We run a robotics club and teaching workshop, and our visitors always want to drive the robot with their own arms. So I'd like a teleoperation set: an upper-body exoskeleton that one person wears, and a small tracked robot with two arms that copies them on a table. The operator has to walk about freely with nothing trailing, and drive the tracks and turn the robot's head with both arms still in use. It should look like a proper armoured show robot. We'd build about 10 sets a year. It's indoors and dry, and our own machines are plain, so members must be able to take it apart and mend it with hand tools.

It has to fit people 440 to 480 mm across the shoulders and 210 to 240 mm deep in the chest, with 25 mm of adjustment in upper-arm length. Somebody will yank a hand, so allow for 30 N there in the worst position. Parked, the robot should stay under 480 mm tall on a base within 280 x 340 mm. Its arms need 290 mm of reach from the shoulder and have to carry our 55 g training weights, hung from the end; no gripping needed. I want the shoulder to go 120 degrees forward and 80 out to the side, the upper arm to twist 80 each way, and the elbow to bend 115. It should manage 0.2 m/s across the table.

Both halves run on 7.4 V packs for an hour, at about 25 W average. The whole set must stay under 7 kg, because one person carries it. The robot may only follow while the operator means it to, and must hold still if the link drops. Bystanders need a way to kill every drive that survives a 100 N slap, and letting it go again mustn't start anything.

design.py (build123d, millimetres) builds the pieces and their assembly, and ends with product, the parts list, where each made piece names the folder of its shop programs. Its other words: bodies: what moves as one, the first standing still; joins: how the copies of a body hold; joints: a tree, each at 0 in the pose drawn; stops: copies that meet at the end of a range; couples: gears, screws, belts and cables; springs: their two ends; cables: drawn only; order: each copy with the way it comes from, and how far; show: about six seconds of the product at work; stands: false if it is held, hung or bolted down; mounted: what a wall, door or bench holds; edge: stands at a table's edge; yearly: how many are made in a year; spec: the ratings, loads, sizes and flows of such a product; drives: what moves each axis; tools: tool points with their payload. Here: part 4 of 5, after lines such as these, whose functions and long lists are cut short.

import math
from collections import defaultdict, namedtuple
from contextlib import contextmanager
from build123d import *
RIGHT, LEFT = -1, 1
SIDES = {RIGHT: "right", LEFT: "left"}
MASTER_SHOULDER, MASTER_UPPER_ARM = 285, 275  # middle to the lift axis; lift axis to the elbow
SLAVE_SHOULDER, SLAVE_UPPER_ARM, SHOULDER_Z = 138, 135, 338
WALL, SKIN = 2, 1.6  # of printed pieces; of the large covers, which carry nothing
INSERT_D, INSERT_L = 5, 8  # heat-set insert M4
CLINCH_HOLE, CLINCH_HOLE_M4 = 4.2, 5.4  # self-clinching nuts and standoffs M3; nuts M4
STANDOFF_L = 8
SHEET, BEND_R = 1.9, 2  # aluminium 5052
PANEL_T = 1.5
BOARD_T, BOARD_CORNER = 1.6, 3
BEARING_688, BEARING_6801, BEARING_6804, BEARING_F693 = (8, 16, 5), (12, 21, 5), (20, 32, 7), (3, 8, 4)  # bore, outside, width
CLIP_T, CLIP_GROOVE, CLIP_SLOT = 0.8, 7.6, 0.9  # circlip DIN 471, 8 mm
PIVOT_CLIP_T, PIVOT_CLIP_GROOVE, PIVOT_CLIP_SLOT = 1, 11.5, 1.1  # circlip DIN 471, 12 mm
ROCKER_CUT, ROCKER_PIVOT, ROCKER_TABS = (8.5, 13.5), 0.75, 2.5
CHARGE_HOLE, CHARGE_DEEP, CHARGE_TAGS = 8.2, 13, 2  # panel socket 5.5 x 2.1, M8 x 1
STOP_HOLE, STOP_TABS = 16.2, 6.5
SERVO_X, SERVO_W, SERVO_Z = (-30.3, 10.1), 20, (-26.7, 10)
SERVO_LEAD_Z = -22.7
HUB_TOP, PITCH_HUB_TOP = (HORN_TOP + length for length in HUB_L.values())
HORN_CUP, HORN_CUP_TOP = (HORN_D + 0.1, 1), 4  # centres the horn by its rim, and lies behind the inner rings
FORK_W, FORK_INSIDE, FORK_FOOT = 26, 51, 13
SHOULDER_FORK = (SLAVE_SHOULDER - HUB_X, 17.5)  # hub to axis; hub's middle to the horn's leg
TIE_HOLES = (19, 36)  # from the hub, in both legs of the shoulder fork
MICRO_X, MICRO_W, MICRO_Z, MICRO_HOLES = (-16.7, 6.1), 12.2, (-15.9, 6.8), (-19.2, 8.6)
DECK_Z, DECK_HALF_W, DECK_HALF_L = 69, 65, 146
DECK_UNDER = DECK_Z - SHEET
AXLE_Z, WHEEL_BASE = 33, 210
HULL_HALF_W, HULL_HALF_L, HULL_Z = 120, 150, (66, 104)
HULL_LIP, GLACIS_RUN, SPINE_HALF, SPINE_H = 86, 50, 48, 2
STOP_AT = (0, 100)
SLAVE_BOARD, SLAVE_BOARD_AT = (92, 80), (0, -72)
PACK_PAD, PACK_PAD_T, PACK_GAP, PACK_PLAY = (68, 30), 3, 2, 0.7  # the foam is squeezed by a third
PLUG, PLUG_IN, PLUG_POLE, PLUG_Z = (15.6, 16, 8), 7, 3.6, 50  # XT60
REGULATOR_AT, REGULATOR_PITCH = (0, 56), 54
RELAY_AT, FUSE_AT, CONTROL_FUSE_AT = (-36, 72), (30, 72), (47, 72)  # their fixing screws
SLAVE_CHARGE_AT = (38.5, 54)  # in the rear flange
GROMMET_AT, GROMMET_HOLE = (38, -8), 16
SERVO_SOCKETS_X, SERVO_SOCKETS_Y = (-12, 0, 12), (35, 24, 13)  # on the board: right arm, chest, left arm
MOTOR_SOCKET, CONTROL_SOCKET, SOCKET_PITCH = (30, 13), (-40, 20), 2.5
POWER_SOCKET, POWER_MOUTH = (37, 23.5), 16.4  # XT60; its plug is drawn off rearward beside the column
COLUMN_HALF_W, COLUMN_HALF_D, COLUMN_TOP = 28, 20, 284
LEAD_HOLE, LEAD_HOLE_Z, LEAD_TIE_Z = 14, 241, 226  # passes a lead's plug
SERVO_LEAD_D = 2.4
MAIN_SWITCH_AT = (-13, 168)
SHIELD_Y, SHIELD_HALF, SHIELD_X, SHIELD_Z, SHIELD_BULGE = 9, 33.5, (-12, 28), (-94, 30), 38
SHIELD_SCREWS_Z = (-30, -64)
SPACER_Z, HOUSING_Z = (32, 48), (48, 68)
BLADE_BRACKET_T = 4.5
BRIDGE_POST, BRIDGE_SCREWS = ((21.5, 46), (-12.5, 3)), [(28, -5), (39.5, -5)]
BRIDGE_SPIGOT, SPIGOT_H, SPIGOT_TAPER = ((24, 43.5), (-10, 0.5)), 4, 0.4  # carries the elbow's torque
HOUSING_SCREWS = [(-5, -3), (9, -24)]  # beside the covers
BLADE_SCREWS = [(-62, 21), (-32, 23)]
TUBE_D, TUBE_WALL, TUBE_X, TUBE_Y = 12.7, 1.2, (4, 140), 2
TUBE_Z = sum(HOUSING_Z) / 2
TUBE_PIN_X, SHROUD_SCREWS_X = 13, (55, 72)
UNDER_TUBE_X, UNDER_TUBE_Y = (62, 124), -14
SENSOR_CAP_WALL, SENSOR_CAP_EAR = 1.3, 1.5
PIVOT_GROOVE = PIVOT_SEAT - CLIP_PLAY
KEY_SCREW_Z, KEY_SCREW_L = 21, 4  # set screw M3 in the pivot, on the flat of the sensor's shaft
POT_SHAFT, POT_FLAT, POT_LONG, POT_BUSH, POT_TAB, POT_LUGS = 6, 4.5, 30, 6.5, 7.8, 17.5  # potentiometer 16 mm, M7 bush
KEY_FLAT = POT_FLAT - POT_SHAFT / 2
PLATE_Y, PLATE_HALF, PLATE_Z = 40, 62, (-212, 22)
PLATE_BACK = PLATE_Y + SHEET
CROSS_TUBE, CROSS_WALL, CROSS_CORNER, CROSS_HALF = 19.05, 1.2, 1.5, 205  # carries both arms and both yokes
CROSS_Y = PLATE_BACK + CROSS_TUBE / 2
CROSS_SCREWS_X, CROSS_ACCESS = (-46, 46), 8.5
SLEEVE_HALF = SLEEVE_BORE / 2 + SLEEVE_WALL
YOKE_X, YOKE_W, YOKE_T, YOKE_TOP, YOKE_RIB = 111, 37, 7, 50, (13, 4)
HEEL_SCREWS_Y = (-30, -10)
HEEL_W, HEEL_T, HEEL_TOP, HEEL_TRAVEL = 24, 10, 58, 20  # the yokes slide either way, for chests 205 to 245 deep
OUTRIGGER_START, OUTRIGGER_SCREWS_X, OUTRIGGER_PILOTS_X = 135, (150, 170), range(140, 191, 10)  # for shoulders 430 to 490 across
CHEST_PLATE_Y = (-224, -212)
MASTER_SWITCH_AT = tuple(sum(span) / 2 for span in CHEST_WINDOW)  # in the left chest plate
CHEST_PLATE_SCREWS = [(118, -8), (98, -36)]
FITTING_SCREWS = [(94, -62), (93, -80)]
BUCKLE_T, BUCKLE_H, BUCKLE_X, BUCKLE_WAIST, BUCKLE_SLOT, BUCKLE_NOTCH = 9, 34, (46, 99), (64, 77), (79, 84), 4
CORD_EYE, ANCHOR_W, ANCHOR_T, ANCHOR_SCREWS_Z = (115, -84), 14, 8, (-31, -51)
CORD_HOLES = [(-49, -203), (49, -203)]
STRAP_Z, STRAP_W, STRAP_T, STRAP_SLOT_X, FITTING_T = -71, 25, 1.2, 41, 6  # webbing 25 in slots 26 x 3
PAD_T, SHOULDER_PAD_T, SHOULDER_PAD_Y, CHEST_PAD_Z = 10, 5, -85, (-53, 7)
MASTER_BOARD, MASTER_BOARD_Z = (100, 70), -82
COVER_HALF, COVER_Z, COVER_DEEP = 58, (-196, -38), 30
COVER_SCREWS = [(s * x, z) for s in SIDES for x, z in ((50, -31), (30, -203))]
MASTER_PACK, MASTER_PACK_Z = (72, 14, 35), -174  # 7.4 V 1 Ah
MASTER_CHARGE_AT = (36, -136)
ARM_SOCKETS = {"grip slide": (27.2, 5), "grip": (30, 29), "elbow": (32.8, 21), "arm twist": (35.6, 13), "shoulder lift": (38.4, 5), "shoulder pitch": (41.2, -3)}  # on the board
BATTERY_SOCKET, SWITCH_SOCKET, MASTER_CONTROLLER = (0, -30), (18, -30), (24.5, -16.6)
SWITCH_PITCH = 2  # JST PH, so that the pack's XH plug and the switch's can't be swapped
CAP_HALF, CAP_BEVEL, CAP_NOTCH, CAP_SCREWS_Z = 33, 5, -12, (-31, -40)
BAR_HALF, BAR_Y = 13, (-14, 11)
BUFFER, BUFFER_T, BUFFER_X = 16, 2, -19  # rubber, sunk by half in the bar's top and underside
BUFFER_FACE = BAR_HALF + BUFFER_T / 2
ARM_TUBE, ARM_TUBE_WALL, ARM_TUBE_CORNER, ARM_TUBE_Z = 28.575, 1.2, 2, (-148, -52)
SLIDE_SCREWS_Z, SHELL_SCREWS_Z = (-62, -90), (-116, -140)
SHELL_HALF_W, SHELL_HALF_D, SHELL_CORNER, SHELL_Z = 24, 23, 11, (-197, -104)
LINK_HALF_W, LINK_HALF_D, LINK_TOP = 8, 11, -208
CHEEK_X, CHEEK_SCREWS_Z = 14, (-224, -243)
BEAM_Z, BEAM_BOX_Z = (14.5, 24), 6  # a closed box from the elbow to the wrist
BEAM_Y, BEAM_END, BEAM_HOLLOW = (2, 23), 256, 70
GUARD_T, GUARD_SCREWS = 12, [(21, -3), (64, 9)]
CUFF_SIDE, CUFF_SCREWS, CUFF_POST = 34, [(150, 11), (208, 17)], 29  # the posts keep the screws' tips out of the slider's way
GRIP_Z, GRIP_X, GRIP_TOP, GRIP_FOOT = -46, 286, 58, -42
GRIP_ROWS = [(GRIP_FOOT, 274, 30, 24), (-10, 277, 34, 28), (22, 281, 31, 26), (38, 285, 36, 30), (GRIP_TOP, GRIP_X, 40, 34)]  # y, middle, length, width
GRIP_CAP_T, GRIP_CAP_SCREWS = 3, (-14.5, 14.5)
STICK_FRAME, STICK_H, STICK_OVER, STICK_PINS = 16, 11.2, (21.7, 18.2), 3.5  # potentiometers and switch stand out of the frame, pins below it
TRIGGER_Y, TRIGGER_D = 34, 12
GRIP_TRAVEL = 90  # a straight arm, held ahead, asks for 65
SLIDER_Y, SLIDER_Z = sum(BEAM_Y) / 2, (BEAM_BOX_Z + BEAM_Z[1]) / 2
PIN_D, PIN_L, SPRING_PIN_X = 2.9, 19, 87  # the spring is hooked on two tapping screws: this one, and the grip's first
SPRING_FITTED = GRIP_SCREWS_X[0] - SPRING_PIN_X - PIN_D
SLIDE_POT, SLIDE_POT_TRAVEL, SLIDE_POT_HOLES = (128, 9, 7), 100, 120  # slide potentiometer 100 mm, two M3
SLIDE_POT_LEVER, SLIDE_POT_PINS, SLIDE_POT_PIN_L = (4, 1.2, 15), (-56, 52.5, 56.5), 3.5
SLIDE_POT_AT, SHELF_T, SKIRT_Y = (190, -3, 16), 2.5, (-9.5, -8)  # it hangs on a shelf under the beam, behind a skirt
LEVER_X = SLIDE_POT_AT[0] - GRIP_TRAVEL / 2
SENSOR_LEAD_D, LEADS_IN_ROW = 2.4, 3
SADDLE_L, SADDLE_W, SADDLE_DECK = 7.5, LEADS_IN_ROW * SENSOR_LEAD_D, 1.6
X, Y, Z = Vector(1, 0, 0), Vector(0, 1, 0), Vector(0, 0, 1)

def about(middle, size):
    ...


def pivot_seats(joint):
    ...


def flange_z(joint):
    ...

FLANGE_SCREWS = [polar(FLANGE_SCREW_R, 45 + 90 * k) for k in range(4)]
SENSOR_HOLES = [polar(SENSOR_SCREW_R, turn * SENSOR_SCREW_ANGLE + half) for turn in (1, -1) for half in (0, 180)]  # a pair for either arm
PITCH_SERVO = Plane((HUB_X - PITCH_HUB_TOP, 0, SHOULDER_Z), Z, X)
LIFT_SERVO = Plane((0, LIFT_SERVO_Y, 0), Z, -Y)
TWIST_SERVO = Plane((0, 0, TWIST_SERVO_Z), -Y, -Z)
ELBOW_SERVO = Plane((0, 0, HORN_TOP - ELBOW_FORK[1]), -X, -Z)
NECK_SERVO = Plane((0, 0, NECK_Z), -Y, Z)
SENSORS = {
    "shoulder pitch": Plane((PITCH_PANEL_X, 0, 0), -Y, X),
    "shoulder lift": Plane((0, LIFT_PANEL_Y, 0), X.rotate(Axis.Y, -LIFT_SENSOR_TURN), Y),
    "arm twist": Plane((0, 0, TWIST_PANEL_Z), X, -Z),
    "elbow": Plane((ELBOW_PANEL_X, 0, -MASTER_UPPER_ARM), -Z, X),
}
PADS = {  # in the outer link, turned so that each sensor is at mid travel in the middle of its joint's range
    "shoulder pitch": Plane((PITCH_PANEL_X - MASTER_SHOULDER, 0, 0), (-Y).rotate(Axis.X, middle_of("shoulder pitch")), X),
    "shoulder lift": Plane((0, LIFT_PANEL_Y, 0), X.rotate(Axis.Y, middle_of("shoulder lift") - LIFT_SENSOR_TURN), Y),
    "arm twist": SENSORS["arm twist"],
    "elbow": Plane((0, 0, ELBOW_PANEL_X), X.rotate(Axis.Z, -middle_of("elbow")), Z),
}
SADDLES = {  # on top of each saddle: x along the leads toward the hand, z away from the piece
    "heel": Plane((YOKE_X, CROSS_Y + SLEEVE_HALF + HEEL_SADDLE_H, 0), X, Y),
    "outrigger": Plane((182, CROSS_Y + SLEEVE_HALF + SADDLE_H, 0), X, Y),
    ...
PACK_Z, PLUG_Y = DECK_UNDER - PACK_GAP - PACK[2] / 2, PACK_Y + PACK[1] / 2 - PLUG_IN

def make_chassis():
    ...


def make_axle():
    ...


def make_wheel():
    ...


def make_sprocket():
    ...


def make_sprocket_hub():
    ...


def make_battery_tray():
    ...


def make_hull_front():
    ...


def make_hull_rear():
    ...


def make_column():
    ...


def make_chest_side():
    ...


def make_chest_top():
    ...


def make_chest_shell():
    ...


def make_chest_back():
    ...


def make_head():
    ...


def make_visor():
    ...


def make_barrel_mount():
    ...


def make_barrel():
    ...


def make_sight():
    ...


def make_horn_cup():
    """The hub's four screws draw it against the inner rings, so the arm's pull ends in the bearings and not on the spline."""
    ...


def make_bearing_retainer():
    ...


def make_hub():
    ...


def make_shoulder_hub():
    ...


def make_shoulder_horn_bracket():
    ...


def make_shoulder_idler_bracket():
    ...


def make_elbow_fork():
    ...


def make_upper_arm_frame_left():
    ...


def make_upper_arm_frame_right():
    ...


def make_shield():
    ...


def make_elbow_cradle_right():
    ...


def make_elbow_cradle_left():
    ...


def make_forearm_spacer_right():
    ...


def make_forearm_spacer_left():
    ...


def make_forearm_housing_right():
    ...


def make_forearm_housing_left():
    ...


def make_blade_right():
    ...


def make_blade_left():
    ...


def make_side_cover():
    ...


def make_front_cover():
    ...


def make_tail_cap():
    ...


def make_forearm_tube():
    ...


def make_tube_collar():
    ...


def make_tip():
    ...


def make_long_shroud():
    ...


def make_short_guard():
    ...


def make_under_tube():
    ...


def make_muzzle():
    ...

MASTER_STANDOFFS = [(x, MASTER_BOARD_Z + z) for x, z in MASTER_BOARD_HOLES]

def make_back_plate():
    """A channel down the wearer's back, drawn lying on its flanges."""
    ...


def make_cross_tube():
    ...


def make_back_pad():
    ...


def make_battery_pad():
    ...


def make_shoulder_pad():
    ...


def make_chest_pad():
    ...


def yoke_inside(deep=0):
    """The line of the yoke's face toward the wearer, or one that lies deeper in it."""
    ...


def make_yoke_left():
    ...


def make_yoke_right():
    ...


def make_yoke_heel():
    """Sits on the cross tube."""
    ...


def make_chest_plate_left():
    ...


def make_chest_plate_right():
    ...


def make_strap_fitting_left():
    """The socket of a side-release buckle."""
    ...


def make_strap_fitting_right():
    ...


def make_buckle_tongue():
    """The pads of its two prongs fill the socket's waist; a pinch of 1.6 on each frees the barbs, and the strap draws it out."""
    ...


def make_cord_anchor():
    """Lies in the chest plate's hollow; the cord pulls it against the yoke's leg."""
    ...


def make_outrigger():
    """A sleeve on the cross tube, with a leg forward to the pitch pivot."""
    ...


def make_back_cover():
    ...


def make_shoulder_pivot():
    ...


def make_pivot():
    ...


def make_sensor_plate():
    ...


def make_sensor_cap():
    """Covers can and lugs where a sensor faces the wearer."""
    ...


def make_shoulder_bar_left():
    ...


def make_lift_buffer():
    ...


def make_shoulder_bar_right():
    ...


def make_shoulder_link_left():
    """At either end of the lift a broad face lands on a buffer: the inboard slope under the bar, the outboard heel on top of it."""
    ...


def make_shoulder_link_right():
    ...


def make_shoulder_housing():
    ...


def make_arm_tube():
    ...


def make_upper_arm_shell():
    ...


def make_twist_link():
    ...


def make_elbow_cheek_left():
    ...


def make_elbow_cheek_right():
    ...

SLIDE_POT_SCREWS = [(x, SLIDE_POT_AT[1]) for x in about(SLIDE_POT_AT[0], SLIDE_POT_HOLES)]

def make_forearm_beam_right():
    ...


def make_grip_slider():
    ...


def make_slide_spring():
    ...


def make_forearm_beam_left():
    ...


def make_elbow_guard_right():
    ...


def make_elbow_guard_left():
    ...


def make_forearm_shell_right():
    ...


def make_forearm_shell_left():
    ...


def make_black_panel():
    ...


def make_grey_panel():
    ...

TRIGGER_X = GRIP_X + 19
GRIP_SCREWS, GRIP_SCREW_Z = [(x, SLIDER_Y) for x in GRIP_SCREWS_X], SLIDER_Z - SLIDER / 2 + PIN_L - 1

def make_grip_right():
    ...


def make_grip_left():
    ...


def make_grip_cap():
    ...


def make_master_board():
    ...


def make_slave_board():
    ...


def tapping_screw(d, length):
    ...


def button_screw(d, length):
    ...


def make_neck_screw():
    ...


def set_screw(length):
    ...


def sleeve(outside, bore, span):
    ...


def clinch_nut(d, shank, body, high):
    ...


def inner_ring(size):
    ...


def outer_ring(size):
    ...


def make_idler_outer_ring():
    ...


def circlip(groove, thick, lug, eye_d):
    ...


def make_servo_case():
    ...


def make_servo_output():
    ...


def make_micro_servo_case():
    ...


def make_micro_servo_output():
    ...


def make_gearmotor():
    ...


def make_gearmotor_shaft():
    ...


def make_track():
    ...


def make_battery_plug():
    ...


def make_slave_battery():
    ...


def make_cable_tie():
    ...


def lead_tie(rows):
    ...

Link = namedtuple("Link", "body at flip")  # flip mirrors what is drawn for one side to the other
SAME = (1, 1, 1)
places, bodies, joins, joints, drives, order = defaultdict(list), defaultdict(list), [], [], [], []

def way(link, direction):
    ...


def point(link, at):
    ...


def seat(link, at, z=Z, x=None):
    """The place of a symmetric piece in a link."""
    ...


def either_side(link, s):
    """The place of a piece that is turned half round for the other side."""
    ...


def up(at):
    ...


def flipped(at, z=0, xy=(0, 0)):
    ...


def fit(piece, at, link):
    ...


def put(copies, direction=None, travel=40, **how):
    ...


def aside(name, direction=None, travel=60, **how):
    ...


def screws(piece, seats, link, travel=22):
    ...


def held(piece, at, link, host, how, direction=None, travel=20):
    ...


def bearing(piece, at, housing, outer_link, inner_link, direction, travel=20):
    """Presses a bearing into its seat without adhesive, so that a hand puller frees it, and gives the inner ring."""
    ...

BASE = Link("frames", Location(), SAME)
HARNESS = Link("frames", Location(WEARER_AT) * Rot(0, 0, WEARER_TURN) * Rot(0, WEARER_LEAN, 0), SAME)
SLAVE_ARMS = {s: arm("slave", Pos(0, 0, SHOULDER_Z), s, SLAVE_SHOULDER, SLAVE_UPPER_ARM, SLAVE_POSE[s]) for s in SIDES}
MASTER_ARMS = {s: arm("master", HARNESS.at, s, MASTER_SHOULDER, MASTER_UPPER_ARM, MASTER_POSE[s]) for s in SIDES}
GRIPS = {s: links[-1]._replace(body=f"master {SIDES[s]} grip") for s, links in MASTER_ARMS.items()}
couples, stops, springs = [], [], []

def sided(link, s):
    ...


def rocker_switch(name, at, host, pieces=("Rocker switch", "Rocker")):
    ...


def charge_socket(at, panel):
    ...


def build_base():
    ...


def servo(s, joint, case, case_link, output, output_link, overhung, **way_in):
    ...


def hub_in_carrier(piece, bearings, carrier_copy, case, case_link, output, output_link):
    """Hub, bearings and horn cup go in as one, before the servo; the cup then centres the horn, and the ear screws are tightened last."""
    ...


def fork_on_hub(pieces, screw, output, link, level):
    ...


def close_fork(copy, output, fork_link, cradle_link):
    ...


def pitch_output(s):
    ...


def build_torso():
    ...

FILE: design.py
def build_slave_arm(s):
    name, (shoulder, upper, elbow, fore) = SIDES[s], SLAVE_ARMS[s]
    shoulder_fork = fork_on_hub(("Shoulder horn bracket", "Shoulder idler bracket"), "Shoulder hub screw, thread lock", pitch_output(s), shoulder, PITCH_HUB_TOP)
    lift_output, twist_case, twist_output = seat(shoulder, LIFT_SERVO), seat(upper, TWIST_SERVO), seat(elbow, TWIST_SERVO.origin, -Z, -X)
    with aside(f"slave {name} upper arm", way(shoulder, -Z)):
        frame = put(fit(f"Upper arm frame {name}", upper.at, upper))
        hub_in_carrier("Hub", 1, frame, twist_case, upper, twist_output, elbow)
        servo(s, "arm twist", twist_case, upper, twist_output, elbow, overhung=True, path=[list(way(upper, Z) * (HORN_CUP[1] + 0.5)), list(way(upper, -X) * 45)])
        servo(s, "shoulder lift", seat(upper, LIFT_SERVO), upper, lift_output, shoulder, overhung=False, direction=way(upper, -Y))
    close_fork(shoulder_fork, lift_output, shoulder, upper)
    for link, host, at, axes in ((sided(BASE, s), "Column-1", (COLUMN_HALF_W, 0, LEAD_TIE_Z), (Y, X)),
                                 (shoulder, shoulder_fork, (sum(TIE_HOLES) / 2 - SHOULDER_FORK[0], FORK_INSIDE - SHOULDER_FORK[1] + SHEET, 0), (-X, Y))):
        along, outward = (way(link, axis) for axis in axes)
        joins.append([put(fit("Cable tie", Plane(point(link, at), along, along.cross(outward)).location, link), in_place="tied"), host, "tie"])
    put(fit("Shield", either_side(upper._replace(at=upper.at * Pos(0, SHIELD_Y)), s), upper), way(upper, X), 50)
    screws("Screw 2.9 x 9.5", [seat(upper, (SHIELD_BULGE, SHIELD_Y, z), X) for z in SHIELD_SCREWS_Z], upper)
    elbow_fork = fork_on_hub(("Elbow fork",), "Hub screw, thread lock", twist_output, elbow, HUB_TOP)
    elbow_output, out, ahead = seat(elbow, (ELBOW_SERVO.origin.Z, 0, -SLAVE_UPPER_ARM), -X, Z), way(fore, Z), way(fore, X)
    with aside(f"slave {name} elbow", ahead):
        put(fit(f"Elbow cradle {name}", fore.at, fore))
        servo(s, "elbow", seat(fore, ELBOW_SERVO), fore, elbow_output, elbow, overhung=False, direction=-out)
    close_fork(elbow_fork, elbow_output, elbow, fore)
    put(fit(f"Forearm spacer {name}", fore.at, fore), out, 20)
    screws("Screw 2.9 x 13", [seat(fore, (*at, SPACER_Z[0] + SPIGOT_H + 3)) for at in BRIDGE_SCREWS], fore)
    line = fore.at * Pos(0, TUBE_Y, -s * TUBE_Z)
    with aside(f"slave {name} forearm", out, 30):
        housing = put(fit(f"Forearm housing {name}", fore.at, fore))
        tube = put(fit("Forearm tube", line, fore), ahead, 25)
        screws("Screw 2.2 x 9.5", [seat(fore, (TUBE_PIN_X, 13, TUBE_Z), Y)], fore)
        held("Tube collar", line, fore, tube, "glue", ahead, 130)
        held("Tip", line, fore, tube, "glue", ahead)
        if s == RIGHT:
            put(fit("Long shroud", fore.at, fore), -out, 20)
        else:
            guard, under = put(fit("Short guard", fore.at, fore), ahead, 170), fore.at * Pos(0, UNDER_TUBE_Y, -s * TUBE_Z)
            held("Muzzle", under, fore, held("Under tube", under, fore, guard, "glue", ahead), "glue", ahead)
        screws("Screw 2.2 x 9.5", [seat(fore, (x, TUBE_Y, TUBE_Z - TUBE_D / 2 - 3), -Z) for x in SHROUD_SCREWS_X], fore)
        held("Tail cap", fore.at * Pos(0, 0, -s * TUBE_Z), fore, housing, "glue", -ahead)
        put(fit(f"Blade {name}", fore.at, fore), out, 30)
        screws("Screw 2.9 x 9.5", [seat(fore, (*at, HOUSING_Z[0] + BLADE_BRACKET_T - WALL), -Z) for at in BLADE_SCREWS], fore)
    screws("Screw 2.9 x 9.5", [seat(fore, (*at, HOUSING_Z[0] + WALL)) for at in HOUSING_SCREWS], fore)
    for piece in ("Side cover", "Front cover"):
        held(piece, flat_on(fore, HOUSING_Z[1]), fore, housing, "glue", out)


def flat_on(forearm, level):
    """The place of a flat panel on the outside of either forearm."""
    return forearm.at * Pos(0, 0, level if forearm.flip[2] > 0 else -level - PANEL_T)


def build_harness():
    rear, front = way(HARNESS, Y), way(HARNESS, -Y)
    plate = put(fit("Back plate", seat(HARNESS, (0, PLATE_BACK, 0), -Y), BASE), rear)
    for x, z in MASTER_STANDOFFS:
        held("Standoff", seat(HARNESS, (x, PLATE_Y, z), Y), BASE, plate, "press", front)
    for x, z in COVER_SCREWS:
        held("Clinch nut", seat(HARNESS, (x, PLATE_Y, z), -Y), BASE, plate, "press")
    for x in CROSS_SCREWS_X:
        held("Frame nut", seat(HARNESS, (x, PLATE_Y, 0), -Y), BASE, plate, "press")
    put(fit("Cross tube", HARNESS.at * Pos(0, CROSS_Y), BASE), way(HARNESS, X), CROSS_HALF + PLATE_HALF + 10)
    screws("Cross tube screw, thread lock", [seat(HARNESS, (x, PLATE_BACK + CROSS_WALL, 0), Y) for x in CROSS_SCREWS_X], BASE, 30)
    held("Back pad", seat(HARNESS, (0, PLATE_Y, 0), -Y), BASE, plate, "glue")
    tongues, back = [], CHEST_PLATE_Y[1]
    for s, name in SIDES.items():
        side = sided(HARNESS, s)
        put(fit("Yoke heel", HARNESS.at * Pos(s * YOKE_X, 0), BASE), way(side, X), CROSS_HALF - YOKE_X + HEEL_W)
        screws("Screw 2.9 x 9.5", [seat(side, (YOKE_X, CROSS_Y, -SLEEVE_HALF), -Z)], BASE)
        put(fit("Outrigger", HARNESS.at * Rot(0, 0 if s == LEFT else 180, 0), BASE), way(side, X), CROSS_HALF - OUTRIGGER_START + 10)
        screws("Screw 2.9 x 9.5", [seat(side, (x, CROSS_Y + SLEEVE_HALF, 0), Y) for x in OUTRIGGER_SCREWS_X], BASE)
        with aside(f"{name} yoke", front, 70):
            chest = put(fit(f"Chest plate {name}", HARNESS.at, BASE))
            if s == LEFT:
                rocker_switch("master switch", seat(HARNESS, (MASTER_SWITCH_AT[0], CHEST_PLATE_Y[0], MASTER_SWITCH_AT[1]), -Y, Z), chest, ("Chest switch", "Chest switch rocker"))
            fitting = put(fit(f"Strap fitting {name}", HARNESS.at, BASE), rear, 20)
            screws("Screw 2.9 x 9.5", [seat(side, (x, back + 3, z), Y) for x, z in FITTING_SCREWS], BASE)
            put(fit("Cord anchor", HARNESS.at * Pos(s * CORD_EYE[0], back, CORD_EYE[1]), BASE), rear, 20)
            yoke = put(fit(f"Yoke {name}", HARNESS.at, BASE), rear, 30)
            screws("Screw 2.9 x 9.5", [seat(side, (x, back + 3.5, z), Y) for x, z in CHEST_PLATE_SCREWS + [(CORD_EYE[0], z) for z in ANCHOR_SCREWS_Z]], BASE)
            for y in HEEL_SCREWS_Y:
                held("Insert", seat(side, (YOKE_X, y, YOKE_TOP + YOKE_RIB[1])), BASE, yoke, "press")
            held("Shoulder pad", seat(side, (YOKE_X, SHOULDER_PAD_Y, YOKE_TOP - YOKE_T), -Z), BASE, yoke, "glue")
            held("Chest pad", seat(HARNESS, (s * YOKE_X, back + YOKE_T, 0), Y, -X), BASE, yoke, "glue")
        screws("Frame screw", [seat(side, (YOKE_X, y, HEEL_TOP)) for y in HEEL_SCREWS_Y], BASE)
        tongues.append(held("Buckle tongue", either_side(HARNESS._replace(at=HARNESS.at * Pos(0, back + BUCKLE_T / 2, STRAP_Z)), s), BASE, fitting, "snap", way(side, -X), 35))
    strap = put(fit("Chest strap", HARNESS.at * Pos(0, back + BUCKLE_T / 2, STRAP_Z), BASE), in_place="threaded")
    joins.extend([strap, tongue, "sew"] for tongue in tongues)  # a sewn loop round each bar; hook and loop between them sets the length
    put(fit("Master board", seat(HARNESS, (0, PLATE_Y + STANDOFF_L, MASTER_BOARD_Z), Y, -X), BASE), rear)
    screws("Board screw", [seat(HARNESS, (x, PLATE_Y + STANDOFF_L + BOARD_T, z), Y) for x, z in MASTER_STANDOFFS], BASE)
    held("Battery pad", seat(HARNESS, (0, PLATE_BACK, MASTER_PACK_Z), Y), BASE, plate, "glue")
    with aside("back cover", rear):
        put(fit("Back cover", HARNESS.at, BASE))
        charge_socket(seat(HARNESS, (MASTER_CHARGE_AT[0], PLATE_BACK + COVER_DEEP, MASTER_CHARGE_AT[1]), Y, Z), SKIN)
        put(fit("Master battery", HARNESS.at * Pos(0, PLATE_BACK + PACK_GAP + MASTER_PACK[1] / 2, MASTER_PACK_Z), BASE), front, 30)
    screws("Mounting screw", [seat(HARNESS, (x, PLATE_BACK + 3, z), Y) for x, z in COVER_SCREWS], BASE)


def master_pivot(s, joint, inner, boss, outer, piece, at, buffers=()):
    """Hangs the piece of the outer link on the boss of the inner one, and fits the sensor. The far bearing is pressed onto the pivot on the
    bench; it is then pressed into its seat as the pivot is pressed into the near one, whose inner ring a tube backs through the boss's mouth."""
    name, sensor, pad = f"master {SIDES[s]} {joint}", seat(inner, SENSORS[joint]), seat(outer, PADS[joint])
    axis, (near, far) = up(sensor), (sensor * Pos(0, 0, z) for z in pivot_seats(joint))
    rings = [bearing("Pivot bearing", near, boss, inner, outer, -axis)]
    with aside(f"{name} link", axis, 45):
        link = put(fit(piece, at, outer))
        with aside(f"{name} pivot", -axis, 40):
            pivot = put(fit("Shoulder pivot" if "shoulder" in joint else "Pivot", pad, outer))
            # started here, and tightened on the flat once the sensor is in
            screws("Sensor set screw, thread lock", [pad * Pos(KEY_FLAT + KEY_SCREW_L, 0, KEY_SCREW_Z) * Rot(0, 90, 0)], outer)
        screws("Screw 2.9 x 9.5", [flipped(pad, flange_z(joint)[0], xy) for xy in FLANGE_SCREWS], outer, 40)
        rings.append(bearing("Pivot bearing", far, boss, inner, outer, -axis, 40))
    joins.extend([ring, pivot, "press"] for ring in rings)
    put(fit("Pivot circlip", pad * Pos(0, 0, PIVOT_GROOVE - (PIVOT_CLIP_SLOT + PIVOT_CLIP_T) / 2), outer), -axis, 15)
    with aside(f"{name} sensor", -axis, 90 if joint == "arm twist" else 35):
        put(fit("Sensor plate", sensor, inner))
        put([fit("Potentiometer", sensor, inner), fit("Potentiometer shaft", pad, outer)], -axis, 35)
        put(fit("Potentiometer nut", sensor, inner), axis, 32)
    bare = joint in ("shoulder pitch", "elbow")  # the other two sensors lie in housings
    if bare:
        put(fit("Sensor cap", sensor, inner), -axis, 15)
    screws("Screw 2.2 x 9.5", [flipped(sensor, -SENSOR_CAP_EAR if bare else 0, xy) for xy in SENSOR_HOLES[:2]], inner)
    ends = next(entry["range"] for entry in joints if entry["name"] == name)
    stops.extend({"joint": name, "at": end, "between": [link, other]} for end, other in zip(ends, buffers or (boss, boss)))
    return link


def build_grip(s, beam):
    """The grip rides on a sprung slider in the forearm beam, and a slide potentiometer reads it."""
    name, fore, hand = SIDES[s], MASTER_ARMS[s][-1], GRIPS[s]
    out, ahead, (_, y, z) = way(fore, Z), way(fore, X), SLIDE_POT_AT
    _, lever = put([fit("Slide potentiometer", seat(fore, SLIDE_POT_AT), fore), fit("Slide potentiometer lever", seat(fore, (LEVER_X + SLIDE_POT_TRAVEL / 2, y, z)), hand)], -out, 30)
    screws("Slide sensor screw, thread lock", [seat(fore, (*at, z + SHELF_T)) for at in SLIDE_POT_SCREWS], fore)
    screws("Screw 2.9 x 19", [seat(fore, (SPRING_PIN_X, BEAM_Y[0], SLIDER_Z), -Y)], fore)
    hooks = [(SPRING_PIN_X + PIN_D / 2 + along, SLIDER_Y, SLIDER_Z) for along in (0, SPRING_FITTED)]
    spring = put(fit("Slide spring", seat(fore, hooks[0], X), fore), ahead, SPRING_FITTED + 5)
    springs.append({"copy": spring, "from": [fore.body, list(point(fore, hooks[0]))], "to": [hand.body, list(point(hand, hooks[1]))]})
    put(fit("Grip slider", seat(fore, (0, SLIDER_Y, SLIDER_Z)), hand), ahead, SPRING_FITTED + 5)
    with aside(hand.body, path=[list(out * 22), list(ahead * 150)]):
        grip, top = put(fit(f"Grip {name}", hand.at, hand)), seat(hand, (GRIP_X, GRIP_TOP, GRIP_Z), Y)
        stick, trigger = (Link(f"{name} {part}", Location(), SAME) for part in ("thumb stick", "trigger"))
        button = seat(hand, (TRIGGER_X, TRIGGER_Y, GRIP_Z), X)
        joins.append([put([fit("Trigger switch", button, hand), fit("Trigger", button, trigger)], up(button), 20)[0], grip, "glue"])  # silicone, which peels for service; the switch's collar takes the push
        put([fit("Thumb stick base", top, hand), fit("Thumb stick", top, stick)], up(top), 20)
        put(fit("Grip cap", top, hand), up(top), 25)
        screws("Screw 2.2 x 9.5", [top * Pos(x, 0, GRIP_CAP_T) for x in GRIP_CAP_SCREWS], hand)
    screws("Screw 2.9 x 19", [seat(hand, (*at, GRIP_SCREW_Z)) for at in GRIP_SCREWS], hand)
    joins.append([lever, grip, "glue"])  # a drop of silicone takes the play out of the finger's slot, and peels for service
    slide = f"{hand.body} slide"
    joints.append({"name": slide, "type": "slide", "on": fore.body, "moves": hand.body, "at": list(point(fore, (BEAM_END, SLIDER_Y, SLIDER_Z))), "axis": list(ahead), "range": [0, GRIP_TRAVEL]})
    stops.extend({"joint": slide, "at": end, "between": [grip, beam]} for end in (0, GRIP_TRAVEL))
    joints.append({"name": trigger.body, "type": "slide", "on": hand.body, "moves": trigger.body, "at": list(button.position), "axis": list(-up(button)), "range": [0, 2]})
    joints.append({"name": stick.body, "type": "ball", "on": hand.body, "moves": stick.body, "at": list((top * Pos(0, 0, -4)).position), "axis": list(up(top)), "range": [-20, 20]})
    return grip


def saddle_links(s):
    shoulder, upper, elbow, fore = MASTER_ARMS[s]
    return dict(zip(SADDLES, (sided(HARNESS, s), sided(HARNESS, s), shoulder, upper, elbow, fore, fore, GRIPS[s])))


def tie_leads(s, hosts):
    for k, ((name, link), host) in enumerate(zip(saddle_links(s).items(), hosts)):
        across, outward = way(link, SADDLES[name].y_dir), way(link, SADDLES[name].z_dir)
        at = Plane(point(link, SADDLES[name].origin), across.cross(outward), outward).location
        joins.append([put(fit("Loom tie" if k < 4 else "Lead tie", at, link), in_place="tied"), host, "tie"])  # two rows of leads as far as the twist joint


def build_master_arm(s):
    name, (shoulder, upper, elbow, fore) = SIDES[s], MASTER_ARMS[s]
    out, half = way(fore, Z), ARM_TUBE / 2
    heel, outrigger = (f"{piece}-{1 if s == RIGHT else 2}" for piece in ("Yoke heel", "Outrigger"))
    bar = master_pivot(s, "shoulder pitch", sided(HARNESS, s), outrigger, shoulder, f"Shoulder bar {name}", shoulder.at)
    buffers = [held("Lift buffer", seat(shoulder, (BUFFER_X, sum(BAR_Y) / 2, end * (BUFFER_FACE - BUFFER_T)), Z * end), shoulder, bar, "glue", travel=5) for end in (-1, 1)]
    master_pivot(s, "shoulder lift", shoulder, bar, upper, f"Shoulder link {name}", upper.at, buffers)
    put(fit("Arm tube", upper.at, upper), way(upper, -Z), 80)
    screws("Screw 2.9 x 9.5", [seat(upper, (0, -half, z), -Y) for z in SLIDE_SCREWS_Z], upper)
    put(fit("Shoulder housing", either_side(upper, s), upper), way(upper, X))
    screws("Screw 2.9 x 9.5", [seat(upper, (15, 0, z), X) for z in CAP_SCREWS_Z], upper)
    with aside(f"master {name} lower arm", way(upper, -Z), 50):
        shell = put(fit("Upper arm shell", either_side(upper, s), upper))
        link = master_pivot(s, "arm twist", upper, shell, elbow, "Twist link", either_side(elbow, s))
        put(fit(f"Elbow cheek {name}", elbow.at, elbow), way(elbow, X), 25)
        screws("Screw 2.9 x 9.5", [seat(elbow, (LINK_HALF_W + 3, 0, z), X) for z in CHEEK_SCREWS_Z], elbow)
        beam = master_pivot(s, "elbow", elbow, link, fore, f"Forearm beam {name}", fore.at)
    for end in (-1, 1):
        screws("Screw 2.9 x 9.5", [seat(upper, (0, end * (SHELL_HALF_D - 4), z), Y * end) for z in SHELL_SCREWS_Z], upper)
    put(fit(f"Elbow guard {name}", fore.at, fore), out, 20)
    screws("Screw 2.9 x 9.5", [seat(fore, (*at, BEAM_Z[1] + 3)) for at in GUARD_SCREWS], fore)
    tie_leads(s, (heel, outrigger, bar, shell, link, beam, beam, build_grip(s, beam)))
    with aside(f"master {name} forearm shell", out, 70):
        shell = put(fit(f"Forearm shell {name}", fore.at, fore))
        for piece in ("Black panel", "Grey panel"):
            held(piece, flat_on(fore, CUFF_SIDE), fore, shell, "glue", out)
    screws("Screw 2.9 x 9.5", [seat(fore, (*at, CUFF_POST + 3)) for at in CUFF_SCREWS], fore)


build_base()
build_torso()
for hand in SIDES:
    build_slave_arm(hand)
build_harness()
for hand in SIDES:
    build_master_arm(hand)


# ================================================================ cables
def cable(d, colour, *runs):
    """Each run is fixed in one link, straight between rounded corners; between two runs the cable hangs free."""
    through = []
    for link, *path in runs:
        spots = [point(link, at) for at in path]
        ways = [(b - a).normalized() for a, b in zip(spots, spots[1:])]
        stations = [(spots[0], ways[0])]
        for corner, a, b in zip(spots[1:], ways, ways[1:]):
            reach = 3.1 * d * math.tan(math.radians(a.get_angle(b)) / 2)
            stations += [(corner - a * reach, a), (corner + b * reach, b)]
        through += [[link.body, list(at), list(heading)] for at, heading in stations + [(spots[-1], ways[-1])]]
    return {"d": d, "finish": f"{colour} rubber", "through": through}


def on_slave_board(x, y):
    return SLAVE_BOARD_AT[0] + x, SLAVE_BOARD_AT[1] + y, DECK_UNDER + STANDOFF_L + BOARD_T


def power_wires():
    tabs, high, low = RELAY_AT[1] - 41, DECK_UNDER - 7, DECK_UNDER - 19
    fuse, control, flank = FUSE_AT[0], CONTROL_FUSE_AT[0], tabs + 4
    inner, outer, face, level = RELAY_AT[0] + 8, RELAY_AT[0] - 8, REGULATOR_AT[1] - REGULATOR_PITCH / 2 + 5, DECK_UNDER - 12
    yield cable(3.5, "red", (BASE, (PLUG_POLE, PLUG_Y, PLUG_Z), (PLUG_POLE, -22, PLUG_Z), (fuse, 12, PLUG_Z), (fuse, tabs, PLUG_Z)))
    yield cable(3.5, "red", (BASE, (fuse, tabs, high), (fuse, 14, high), (inner, 14, high), (inner, tabs, high)))
    yield cable(3.5, "red", (BASE, (fuse + 0.4, flank, high), (control - 0.4, flank, high)))
    yield cable(3.5, "red", (BASE, (outer, tabs, low), (outer, 17, low), (-12, 17, level), (-12, face, level)))
    yield cable(3.5, "black", (BASE, (-PLUG_POLE, PLUG_Y, PLUG_Z), (-PLUG_POLE, 12, PLUG_Z), (-4, 24, level), (-4, face, level)))
    for colour, side, start in (("black", -1, 4), ("red", 1, 12)):
        x, y, z = on_slave_board(POWER_SOCKET[0] + side * PLUG_POLE, POWER_SOCKET[1])
        hole, plug = (GROMMET_AT[0] + side * 1.9, GROMMET_AT[1] - 1), z + PLUG[2] / 2
        yield cable(3.5, colour, (BASE, (start, face, level), (start, 19 + 3 * side, level), (*hole, level), (*hole, plug), (x, y + POWER_MOUTH + PLUG[1] - PLUG_IN, plug), (x, y, plug)))
    (x, z), tab, stop, over = MAIN_SWITCH_AT, 16.5 - COLUMN_HALF_D, HULL_Z[1] + SPINE_H - 34, DECK_UNDER - 4
    on, lane, board = z + ROCKER_TABS, REGULATOR_AT[0] + 20.5, on_slave_board(*CONTROL_SOCKET)
    yield cable(1.6, "red", (BASE, (control, tabs, low), (control, 22, low), (36, -2, 45), (0.5, -2, 45), (0.5, -2, 140), (x, 0, 152), (x, 3, z - ROCKER_TABS), (x, tab, z - ROCKER_TABS)))
    yield cable(1.6, "blue", (BASE, (x + 1.4, tab - 1, on), (3.5, tab - 1, on), (3.5, -3, over), (lane, 6, over), (lane, STOP_AT[1] - STOP_TABS, over), (0, STOP_AT[1] - STOP_TABS, over), (0, STOP_AT[1] - STOP_TABS, stop)))
    yield cable(1.6, "blue", (BASE, (0, STOP_AT[1] + STOP_TABS, stop), (0, STOP_AT[1] + STOP_TABS, high), (-lane, 98, high), (-lane, flank, low), (inner + 0.4, flank, low)))
    (plus, coil), rise, hole = about(board[0], SOCKET_PITCH), board[2] + 14, (-GROMMET_AT[0], GROMMET_AT[1] - 2)
    yield cable(1.6, "red", (BASE, (x - 1.4, tab - 1, on), (-20, tab - 1, on), (-20, tab - 1, 115), (-14.6, tab - 1, rise), (-14.6, -27, rise), (plus, -27, rise + 5), (plus, board[1], rise + 5), (plus, *board[1:])))
    yield cable(1.6, "black", (BASE, (outer, tabs, high), (outer, 8, high), (*hole, high), (*hole, rise), (coil, board[1], rise), (coil, *board[1:])))
    (x, z), tags = SLAVE_CHARGE_AT, DECK_HALF_L - CHARGE_DEEP
    yield cable(1.6, "red", (BASE, (x, tags, z + CHARGE_TAGS), (x, 60, z + CHARGE_TAGS), (x, flank, PLUG_Z), (control - 0.4, flank, PLUG_Z)))
    yield cable(1.6, "black", (BASE, (x, tags, z - CHARGE_TAGS), (x, 80, z - CHARGE_TAGS), (x, 26, 44), (-4, 22, 44), (-4, face, level - 3.5)))


def motor_wires(s):
    terminal = DECK_HALF_W - SHEET - 54
    for colour, side in (("black", -1), ("red", 1)):
        x, y, z = on_slave_board(MOTOR_SOCKET[0] + side * SOCKET_PITCH / 2, MOTOR_SOCKET[1])
        hole, lane, end = (GROMMET_AT[0] + side, GROMMET_AT[1] + 3.5), 58 + side, WHEEL_BASE / 2 + 9 * side
        yield cable(1.6, colour, (sided(BASE, s), (x, y, z), (x, y, z + 16), (hole[0], y + 14 - side, z + 16), (*hole, z + 16), (*hole, 59), (lane, 12, 59), (lane, end, 54), (terminal, end, 54), (terminal, end, AXLE_Z)))


def up_the_column(column, row):
    x, y, z = on_slave_board(SERVO_SOCKETS_X[column], SERVO_SOCKETS_Y[row])
    level, lane = z + 17.8 + 2.6 * row, 14 - 3 * row
    return (x, y, z), (x, y, level), (x, lane, level), (x, lane, 195)


def servo_leads(s):
    side, (shoulder, upper, _, fore) = sided(BASE, s), SLAVE_ARMS[s]
    x, y, z = PITCH_SERVO.from_local_coords((SERVO_X[1], 0, SERVO_LEAD_Z))
    yield cable(SERVO_LEAD_D, "white", (side, *up_the_column(1, 1 + s), (8, -12, 290), (x, -15.2, 322), (x, -15.2, z + 7.6), (x, y, z + 7.6), (x, y, z)))

    def out_of_column(row):
        lane = (COLUMN_HALF_W - WALL - SERVO_LEAD_D / 2, 3 - 3 * row)
        return side, *up_the_column(2, row), (*lane, LEAD_TIE_Z - 8), (*lane, LEAD_HOLE_Z), (COLUMN_HALF_W + 10 + 5 * row, lane[1], LEAD_HOLE_Z)

    x, y, z = LIFT_SERVO.from_local_coords((SERVO_X[1], 0, SERVO_LEAD_Z))
    tie = sum(TIE_HOLES) / 2 - SHOULDER_FORK[0], FORK_INSIDE - SHOULDER_FORK[1] - 1.3
    yield cable(SERVO_LEAD_D, "white", (*out_of_column(0), (74, 62, 268), (88, 64, 284)), (shoulder, (*tie, -12), (*tie, 4)), (upper, (-9, y, z + 12), (x, y, z + 12), (x, y, z)))
    x, y, z = TWIST_SERVO.from_local_coords((SERVO_X[1], 0, SERVO_LEAD_Z))
    yield cable(SERVO_LEAD_D, "white", (*out_of_column(1), (66, 72, 240), (84, 72, 243)), (upper, (-20, y - 8, z - 8), (x, y - 8, z), (x, y, z)))
    x, y, z = ELBOW_SERVO.from_local_coords((SERVO_X[1], 0, SERVO_LEAD_Z))
    yield cable(SERVO_LEAD_D, "white", (*out_of_column(2), (72, 40, 215), (96, 122, 180), (124, 122, 166)), (fore, (x - 12, y - 14, z), (x - 12, y, z), (x, y, z)))


def neck_lead():
    x, y, z = NECK_SERVO.from_local_coords((MICRO_X[1], 0, MICRO_Z[0] + 4))
    route = *up_the_column(1, 1), (x, y - 8, 300), (x, y - 8, z), (x, y, z)
    return [cable(0.9, colour, (BASE, *[(u + k * 0.9, v, w) for u, v, w in route])) for k, colour in ((-1, "orange"), (0, "red"), (1, "brown"))]


def beside(path, offset):
    """A way that keeps its place in a bundle, round every corner of the bundle's way."""
    spots = [Vector(at) for at in path]
    ways = [(b - a).normalized() for a, b in zip(spots, spots[1:])]
    for spot, a, b in zip(spots, ways[:1] + ways, ways + ways[-1:]):
        offset = offset - a * (offset.dot(a + b) / a.dot(a + b))
        yield tuple(spot + offset)


def sensor_leads(s):
    """Each joint has a loop that is long enough for its whole range, between two ties."""
    links, board, clear = saddle_links(s), PLATE_Y + STANDOFF_L + BOARD_T, PLATE_BACK + 23
    lugs = {joint: tuple(plane.from_local_coords((-POT_LUGS, 0, -3.5))) for joint, plane in SENSORS.items()}
    middle = {name: at.origin + at.z_dir * SENSOR_LEAD_D / 2 for name, at in SADDLES.items()}
    (_, back, _), (bar, _, under), (shell, _, _), (_, beam, inboard), (_, skirt, _), (wrist, bridge, _) = (middle[name] for name in ("outrigger", "bar", "shell", "beam", "skirt", "grip"))
    loops = {  # the bundle's way back from each tie, and on from it
        "heel": ([], [(128, middle["heel"].Y, 0), (140, back + 3, -20)]),
        "outrigger": ([(166, back, 0), (154, back + 3, -20)], [(MASTER_SHOULDER + bar, back, 0), (MASTER_SHOULDER + bar, back, -52)]),
        "bar": ([(bar, 20, under), (bar, 20, -70), (bar, 40, -70)], [(bar, -72, under), (bar, -72, -45)]),
        "shell": ([(shell, 0, -104), (shell - 10, -72, -88), (shell - 12, -72, -72)], [(shell, 0, -140), (shell - 4, 34, SHELL_Z[0] + 22), (shell - 4, 34, SHELL_Z[0] + 6)]),
        "link": ([], [(middle["link"].X, 0, -230), (-21, 26, -254), (-12, 27, -MASTER_UPPER_ARM - 10)]),
        "beam": ([(70, beam, inboard), (30, -24, 0)], [(110, beam, inboard), (122, skirt, inboard), (132, skirt, inboard)]),
        "skirt": ([], [(216, skirt, inboard), (216, -80, inboard)]),
        "grip": ([(wrist, bridge, inboard + 2), (wrist, -98, inboard + 2), (wrist - 16, -98, inboard + 2)], []),
    }

    def lead(name, last, colour, *end):
        """From its socket through the ties up to the last, and from there to its sensor."""
        (x, z), (row, place), runs = ARM_SOCKETS[name], divmod(list(ARM_SOCKETS).index(name), LEADS_IN_ROW), []
        for tie in list(SADDLES)[: list(SADDLES).index(last) + 1]:
            at, (before, after) = SADDLES[tie], loops[tie]
            offset, ends = (at.y_dir * (place - 1) + at.z_dir * row) * SENSOR_LEAD_D, [middle[tie] + at.x_dir * k * SADDLE_L / 2 for k in (-1, 1)]
            path = [*beside([ends[0], *before], offset)][:0:-1] if before else [tuple(ends[0] + offset)]
            path += [*beside([ends[1], *after], offset)][1:] if after and tie != last else []
            if not runs:
                _, y, level = path[0]
                path[:1] = (x, board, MASTER_BOARD_Z + z), (x, clear, MASTER_BOARD_Z + z), (x, clear, COVER_Z[1] + 4), (x, y, -14), (x, y, level)
            if tie == last:
                path += [tuple(ends[1] + offset + at.x_dir * end[0]), *end[1:]]
            runs.append((links[tie], *path))
        return cable(SENSOR_LEAD_D, colour, *runs)

    x, y, z = lugs["shoulder pitch"]
    low = -SLEEVE_HALF - 5
    yield lead("shoulder pitch", "outrigger", "orange", x - SADDLES["outrigger"].origin.X - SADDLE_L / 2, (x, back + SENSOR_LEAD_D, low), (x, y + 15, low), (x, y + 15, z), (x, y, z))
    x, y, z = lugs["shoulder lift"]
    yield lead("shoulder lift", "bar", "orange", 5, (bar + 5, y, 2.6 * z), (2.6 * x, y, 2.6 * z), (x, y, z))
    x, y, z = lugs["arm twist"]
    yield lead("arm twist", "shell", "orange", 6, (shell - 4, -3, z + 9), (shell - 4, -3, z), (x, y, z))
    x, y, z = lugs["elbow"]
    yield lead("elbow", "link", "orange", 3, (x, y, z + 11), (x, y, z))
    (x, y, z), foot, stick = SLIDE_POT_AT, GRIP_ROWS[0][1], GRIP_TOP - STICK_H
    pins = [(x + along, y, z - SLIDE_POT[2] - 2) for along in SLIDE_POT_PINS]
    yield lead("grip slide", "beam", "#d9a528", 4, (pins[0][0] - 12, *pins[0][1:]), pins[0])
    for side, (x, y, z) in zip((-1, 1), pins[1:]):  # two of its cores run on behind the skirt
        yield cable(0.9, "#d9a528", (links["beam"], (pins[0][0], y + 0.7 * side, z), (x, y + 0.7 * side, z)))
    yield lead("grip", "grip", "#1e1a18", 8, (foot, bridge - 7, GRIP_Z + 16), (foot, bridge - 7, GRIP_Z), (foot, GRIP_FOOT + 10, GRIP_Z), (GRIP_X - 3, 30, GRIP_Z), (GRIP_X - 3, stick, GRIP_Z))
    for z in about(GRIP_Z, 5):
        yield cable(1, "black", (links["grip"], (TRIGGER_X - 14, TRIGGER_Y, z), (GRIP_X, TRIGGER_Y, z), (GRIP_X, stick, z)))

def master_supply():
    board, clear, tags = PLATE_Y + STANDOFF_L + BOARD_T, PLATE_BACK + 23, PLATE_BACK + COVER_DEEP - CHARGE_DEEP + 1
    pack, groove = (PLATE_BACK + 7, MASTER_PACK_Z + MASTER_PACK[2] / 2), yoke_inside(1.4)
    for colour, side in (("black", -1), ("red", 1)):
        x, z = BATTERY_SOCKET[0] + side * SOCKET_PITCH / 2, MASTER_BOARD_Z + BATTERY_SOCKET[1]
        yield cable(1.3, colour, (HARNESS, (x, *pack), (x, pack[0], pack[1] + 10), (x, clear, pack[1] + 28), (x, clear, z), (x, board, z)))
        x, level = 7 - side, MASTER_CHARGE_AT[1] + side * CHARGE_TAGS
        yield cable(1.3, colour, (HARNESS, (x, *pack), (x, pack[0], pack[1] + 8), (x, tags, level), (MASTER_CHARGE_AT[0] - 1.1, tags, level)))
        x, lane, tab = SWITCH_SOCKET[0] + side * SWITCH_PITCH / 2, MASTER_SWITCH_AT[0] + 2 * side, (CHEST_PLATE_Y[0] + 16, MASTER_SWITCH_AT[1] + side * ROCKER_TABS)
        slack = [(lane, 16 + side, groove[-1][1]), (x + 60, 35, 50 - side), (x, 35, PLATE_Z[1] + 6)]  # for the yoke's travel
        yield cable(1.3, "red", (HARNESS, (lane, *tab), *[(lane, *at) for at in groove[:-1]], *slack, (x, clear, PLATE_Z[1] + 6), (x, clear, z), (x, board, z)))


def underarm_cord(s):
    (x, z), (hole_x, hole_z) = CORD_EYE, CORD_HOLES[1]
    return cable(4, "#2f7a3a", (sided(HARNESS, s), (x, CHEST_PLATE_Y[1] - ANCHOR_T - 2, z), (x, CHEST_PLATE_Y[1] + 16, z), (158, -130, -130), (158, -15, -160), (hole_x, PLATE_Y - 14, hole_z), (hole_x, PLATE_BACK + 2, hole_z)))


# Slave rails:  7.4 V, 20 A fuse: pack, XT60 plug, fuse holder, relay contact, regulator (3.5 mm red and black wires, 2 mm2).
#               7.4 V, 3 A fuse (1.6 mm wires): the charge socket, and through the rocker switch the board's J13, which feeds a 5 V 0.15 A
#               regulator for the logic; so a dip of the drives' rail resets nothing.
#               Relay coil, 6 V 25 ohm: rocker switch, stop button, coil, J13, 7.5 ohm and a transistor on the board; each of the three
#               switches cuts every drive. The coil gets 4.9 V from an empty pack (6.4 V) and 6.5 V from a full one (8.4 V).
#               Once the 6 V rail has dropped, the transistor stays off until both triggers are pulled anew: releasing the stop starts nothing.
#               6 V 25 A: regulator to the board's J1 (XT60), for servos and motor bridges: 19.2 A with everything stalled.
#               3.3 V 15 mA: controller module to the radio.
# Slave drives: four shoulder servos (0.9 A at full load, 2.5 A stalled), four arm servos (0.3 A, 1.4 A) and the neck servo (0.05 A, 0.7 A):
#               PCA9685 channels 0 to 8, sockets J2 to J10 (3 A each), one three-core lead each, lengthened and crimped to an XH plug
#               (the neck's is a flat ribbon); their own potentiometers close the loops.
#               Two track motors (1.1 A when a track slips, 2.4 A stalled): a DRV8874 each, which chops at 1.44 A; J11 and J12, 1.6 mm pairs.
# Slave stalls: a shunt in each servo's return (ADS7828, the neck's on A1) and each bridge's IPROPI (A2, A3) give the controller all eleven
#               currents. A servo that stays over its fuse's holding current for 0.5 s is moved back until it falls; a track that chops
#               for 0.5 s is stopped; after 2 s the relay opens. Behind that, resettable fuses hold 1.1, 0.5 and 0.2 A and trip at
#               2.2, 1 and 0.4 A, each under its servo's stalled current.
# Master rails: 7.4 V, 0.5 A fuse: pack to J1 (XH), the rocker switch in the left chest plate on J2 (PH; 1.3 mm wires); charge socket to the
#               pack's protection board. 5 V 60 mA: controller module to the sensors. 3.3 V: radio. One 8.4 V 1 A charger serves both halves.
# Master inputs: eight joint potentiometers: 74HC4051 into A0; two slide potentiometers: A5 and A7; one three-core lead each. None uses
#               the ends of its track, and each wiper has 470k to ground, so a broken core reads out of range and the slave holds.
#               Two thumb sticks: A1 to A4, biased to their middle; their switches and the triggers: D2 to D5; one six-core lead to
#               each grip. The slave follows only while a trigger is held, and holds still without the radio. No brakes and no fans.
cables = [*power_wires(), *neck_lead(), *master_supply()]
for hand in SIDES:
    cables += [*motor_wires(hand), *servo_leads(hand), *sensor_leads(hand), underarm_cord(hand)]


def copies(piece, shape):
    return [at * shape for at in places[piece]]


if __name__ == "__main__":
    assembly = Compound(children=[
        *copies("Chassis", make_chassis()),  # Chassis
        *copies("Axle", make_axle()),  # Axle
        *copies("Wheel", make_wheel()),  # Wheel
        *copies("Sprocket", make_sprocket()),  # Sprocket
        *copies("Sprocket hub", make_sprocket_hub()),  # Sprocket hub
        *copies("Battery tray", make_battery_tray()),  # Battery tray
        *copies("Hull front", make_hull_front()),  # Hull front
        *copies("Hull rear", make_hull_rear()),  # Hull rear
        *copies("Column", make_column()),  # Column
        *copies("Chest side", make_chest_side()),  # Chest side
        *copies("Chest top", make_chest_top()),  # Chest top
        *copies("Chest shell", make_chest_shell()),  # Chest shell
        *copies("Chest back", make_chest_back()),  # Chest back
        *copies("Head", make_head()),  # Head
        *copies("Visor", make_visor()),  # Visor
        *copies("Barrel mount", make_barrel_mount()),  # Barrel mount
        *copies("Barrel", make_barrel()),  # Barrel
        *copies("Sight", make_sight()),  # Sight
        *copies("Hub", make_hub()),  # Hub
        *copies("Shoulder hub", make_shoulder_hub()),  # Shoulder hub
        *copies("Horn cup", make_horn_cup()),  # Horn cup
        *copies("Bearing retainer", make_bearing_retainer()),  # Bearing retainer
        *copies("Shoulder horn bracket", make_shoulder_horn_bracket()),  # Shoulder horn bracket
        *copies("Shoulder idler bracket", make_shoulder_idler_bracket()),  # Shoulder idler bracket
        *copies("Elbow fork", make_elbow_fork()),  # Elbow fork
        *copies("Upper arm frame right", make_upper_arm_frame_right()),  # Upper arm frame right
        *copies("Upper arm frame left", make_upper_arm_frame_left()),  # Upper arm frame left
        *copies("Shield", make_shield()),  # Shield
        *copies("Elbow cradle right", make_elbow_cradle_right()),  # Elbow cradle right
        *copies("Elbow cradle left", make_elbow_cradle_left()),  # Elbow cradle left
        *copies("Forearm spacer right", make_forearm_spacer_right()),  # Forearm spacer right
        *copies("Forearm spacer left", make_forearm_spacer_left()),  # Forearm spacer left
        *copies("Forearm housing right", make_forearm_housing_right()),  # Forearm housing right
        *copies("Forearm housing left", make_forearm_housing_left()),  # Forearm housing left
        *copies("Blade right", make_blade_right()),  # Blade right
        *copies("Blade left", make_blade_left()),  # Blade left
        *copies("Side cover", make_side_cover()),  # Side cover
        *copies("Front cover", make_front_cover()),  # Front cover
        *copies("Tail cap", make_tail_cap()),  # Tail cap
        *copies("Forearm tube", make_forearm_tube()),  # Forearm tube
        *copies("Tube collar", make_tube_collar()),  # Tube collar
        *copies("Tip", make_tip()),  # Tip
        *copies("Long shroud", make_long_shroud()),  # Long shroud
        *copies("Short guard", make_short_guard()),  # Short guard
        *copies("Under tube", make_under_tube()),  # Under tube
        *copies("Muzzle", make_muzzle()),  # Muzzle
        *copies("Slave board", make_slave_board()),  # Slave board
        *copies("Back plate", make_back_plate()),  # Back plate
        *copies("Cross tube", make_cross_tube()),  # Cross tube
        *copies("Back pad", make_back_pad()),  # Back pad
        *copies("Shoulder pad", make_shoulder_pad()),  # Shoulder pad
        *copies("Chest pad", make_chest_pad()),  # Chest pad
        *copies("Battery pad", make_battery_pad()),  # Battery pad
        *copies("Yoke right", make_yoke_right()),  # Yoke right
        *copies("Yoke left", make_yoke_left()),  # Yoke left
        *copies("Yoke heel", make_yoke_heel()),  # Yoke heel
        *copies("Chest plate right", make_chest_plate_right()),  # Chest plate right
        *copies("Chest plate left", make_chest_plate_left()),  # Chest plate left
        *copies("Strap fitting right", make_strap_fitting_right()),  # Strap fitting right
        *copies("Strap fitting left", make_strap_fitting_left()),  # Strap fitting left
        *copies("Buckle tongue", make_buckle_tongue()),  # Buckle tongue
        *copies("Cord anchor", make_cord_anchor()),  # Cord anchor
        *copies("Outrigger", make_outrigger()),  # Outrigger
        *copies("Back cover", make_back_cover()),  # Back cover
        *copies("Master board", make_master_board()),  # Master board
        *copies("Pivot", make_pivot()),  # Pivot
        *copies("Shoulder pivot", make_shoulder_pivot()),  # Shoulder pivot
        *copies("Sensor plate", make_sensor_plate()),  # Sensor plate
        *copies("Sensor cap", make_sensor_cap()),  # Sensor cap
        *copies("Shoulder bar right", make_shoulder_bar_right()),  # Shoulder bar right
        *copies("Shoulder bar left", make_shoulder_bar_left()),  # Shoulder bar left
        *copies("Lift buffer", make_lift_buffer()),  # Lift buffer
        *copies("Shoulder link right", make_shoulder_link_right()),  # Shoulder link right
        *copies("Shoulder link left", make_shoulder_link_left()),  # Shoulder link left
        *copies("Shoulder housing", make_shoulder_housing()),  # Shoulder housing
        *copies("Arm tube", make_arm_tube()),  # Arm tube
        *copies("Upper arm shell", make_upper_arm_shell()),  # Upper arm shell
        *copies("Twist link", make_twist_link()),  # Twist link
        *copies("Elbow cheek right", make_elbow_cheek_right()),  # Elbow cheek right
        *copies("Elbow cheek left", make_elbow_cheek_left()),  # Elbow cheek left
        *copies("Forearm beam right", make_forearm_beam_right()),  # Forearm beam right
        *copies("Forearm beam left", make_forearm_beam_left()),  # Forearm beam left
        *copies("Grip slider", make_grip_slider()),  # Grip slider
        *copies("Slide spring", make_slide_spring()),  # Slide spring
        *copies("Elbow guard right", make_elbow_guard_right()),  # Elbow guard right
        *copies("Elbow guard left", make_elbow_guard_left()),  # Elbow guard left
        *copies("Forearm shell right", make_forearm_shell_right()),  # Forearm shell right
        *copies("Forearm shell left", make_forearm_shell_left()),  # Forearm shell left
        *copies("Black panel", make_black_panel()),  # Black panel
        *copies("Grey panel", make_grey_panel()),  # Grey panel
        *copies("Grip right", make_grip_right()),  # Grip right
        *copies("Grip left", make_grip_left()),  # Grip left
        *copies("Grip cap", make_grip_cap()),  # Grip cap
        *copies("Screw 2.9 x 9.5", tapping_screw(2.9, 9.5)),  # Screw 2.9 x 9.5
        *copies("Screw 2.9 x 13", tapping_screw(2.9, 13)),  # Screw 2.9 x 13
        *copies("Screw 2.9 x 19", tapping_screw(PIN_D, PIN_L)),  # Screw 2.9 x 19
        *copies("Screw 2.2 x 9.5", tapping_screw(2.2, 9.5)),  # Screw 2.2 x 9.5
        *copies("Horn screw, thread lock", button_screw(3, 6)),  # Horn screw, thread lock
        *copies("Motor screw, thread lock", button_screw(3, 6)),  # Motor screw, thread lock
        *copies("Board screw", button_screw(3, 6)),  # Board screw
        *copies("Slide sensor screw, thread lock", button_screw(3, 6)),  # Slide sensor screw, thread lock
        *copies("Mounting screw", button_screw(3, 8)),  # Mounting screw
        *copies("Hub screw, thread lock", button_screw(3, 20)),  # Hub screw, thread lock
        *copies("Shoulder hub screw, thread lock", button_screw(3, 35)),  # Shoulder hub screw, thread lock
        *copies("Axle screw, thread lock", button_screw(4, 10)),  # Axle screw, thread lock
        *copies("Frame screw", button_screw(4, 10)),  # Frame screw
        *copies("Cross tube screw, thread lock", button_screw(4, 6)),  # Cross tube screw, thread lock
        *copies("Neck screw, thread lock", make_neck_screw()),  # Neck screw, thread lock
        *copies("Set screw, thread lock", set_screw(5)),  # Set screw, thread lock
        *copies("Sensor set screw, thread lock", set_screw(KEY_SCREW_L)),  # Sensor set screw, thread lock
        *copies("Insert", sleeve(INSERT_D, 4, (-INSERT_L, 0))),  # Insert
        *copies("Clinch nut", clinch_nut(3, CLINCH_HOLE, 6.3, 1.5)),  # Clinch nut
        *copies("Frame nut", clinch_nut(4, CLINCH_HOLE_M4, 7.9, 2)),  # Frame nut
        *copies("Standoff", sleeve(CLINCH_HOLE, 3, (0, STANDOFF_L))),  # Standoff
        *copies("Circlip", circlip(CLIP_GROOVE, CLIP_T, 3.2, 1.2)),  # Circlip
        *copies("Pivot circlip", circlip(PIVOT_CLIP_GROOVE, PIVOT_CLIP_T, 3.3, 1.7)),  # Pivot circlip
        *copies("Bearing 688 outer ring", outer_ring(BEARING_688)),  # Bearing 688 outer ring
        *copies("Bearing 688 inner ring", inner_ring(BEARING_688)),  # Bearing 688 inner ring
        *copies("Pivot bearing outer ring", outer_ring(BEARING_6801)),  # Pivot bearing outer ring
        *copies("Pivot bearing inner ring", inner_ring(BEARING_6801)),  # Pivot bearing inner ring
        *copies("Hub bearing outer ring", outer_ring(BEARING_6804)),  # Hub bearing outer ring
        *copies("Hub bearing inner ring", inner_ring(BEARING_6804)),  # Hub bearing inner ring
        *copies("Idler bearing outer ring", make_idler_outer_ring()),  # Idler bearing outer ring
        *copies("Idler bearing inner ring", inner_ring(BEARING_F693)),  # Idler bearing inner ring
        *copies("Shoulder servo", make_servo_case()),  # Shoulder servo
        *copies("Shoulder servo horn", make_servo_output()),  # Shoulder servo horn
        *copies("Arm servo", make_servo_case()),  # Arm servo
        *copies("Arm servo horn", make_servo_output()),  # Arm servo horn
        *copies("Neck servo", make_micro_servo_case()),  # Neck servo
        *copies("Neck servo horn", make_micro_servo_output()),  # Neck servo horn
        *copies("Gearmotor", make_gearmotor()),  # Gearmotor
        *copies("Gearmotor shaft", make_gearmotor_shaft()),  # Gearmotor shaft
        *copies("Track", make_track()),  # Track
        *copies("Slave battery", make_slave_battery()),  # Slave battery
        *copies("Battery plug", make_battery_plug()),  # Battery plug
        *copies("Cable tie", make_cable_tie()),  # Cable tie
        *copies("Loom tie", lead_tie(2)),  # Loom tie
        *copies("Lead tie", lead_tie(1)),  # Lead tie
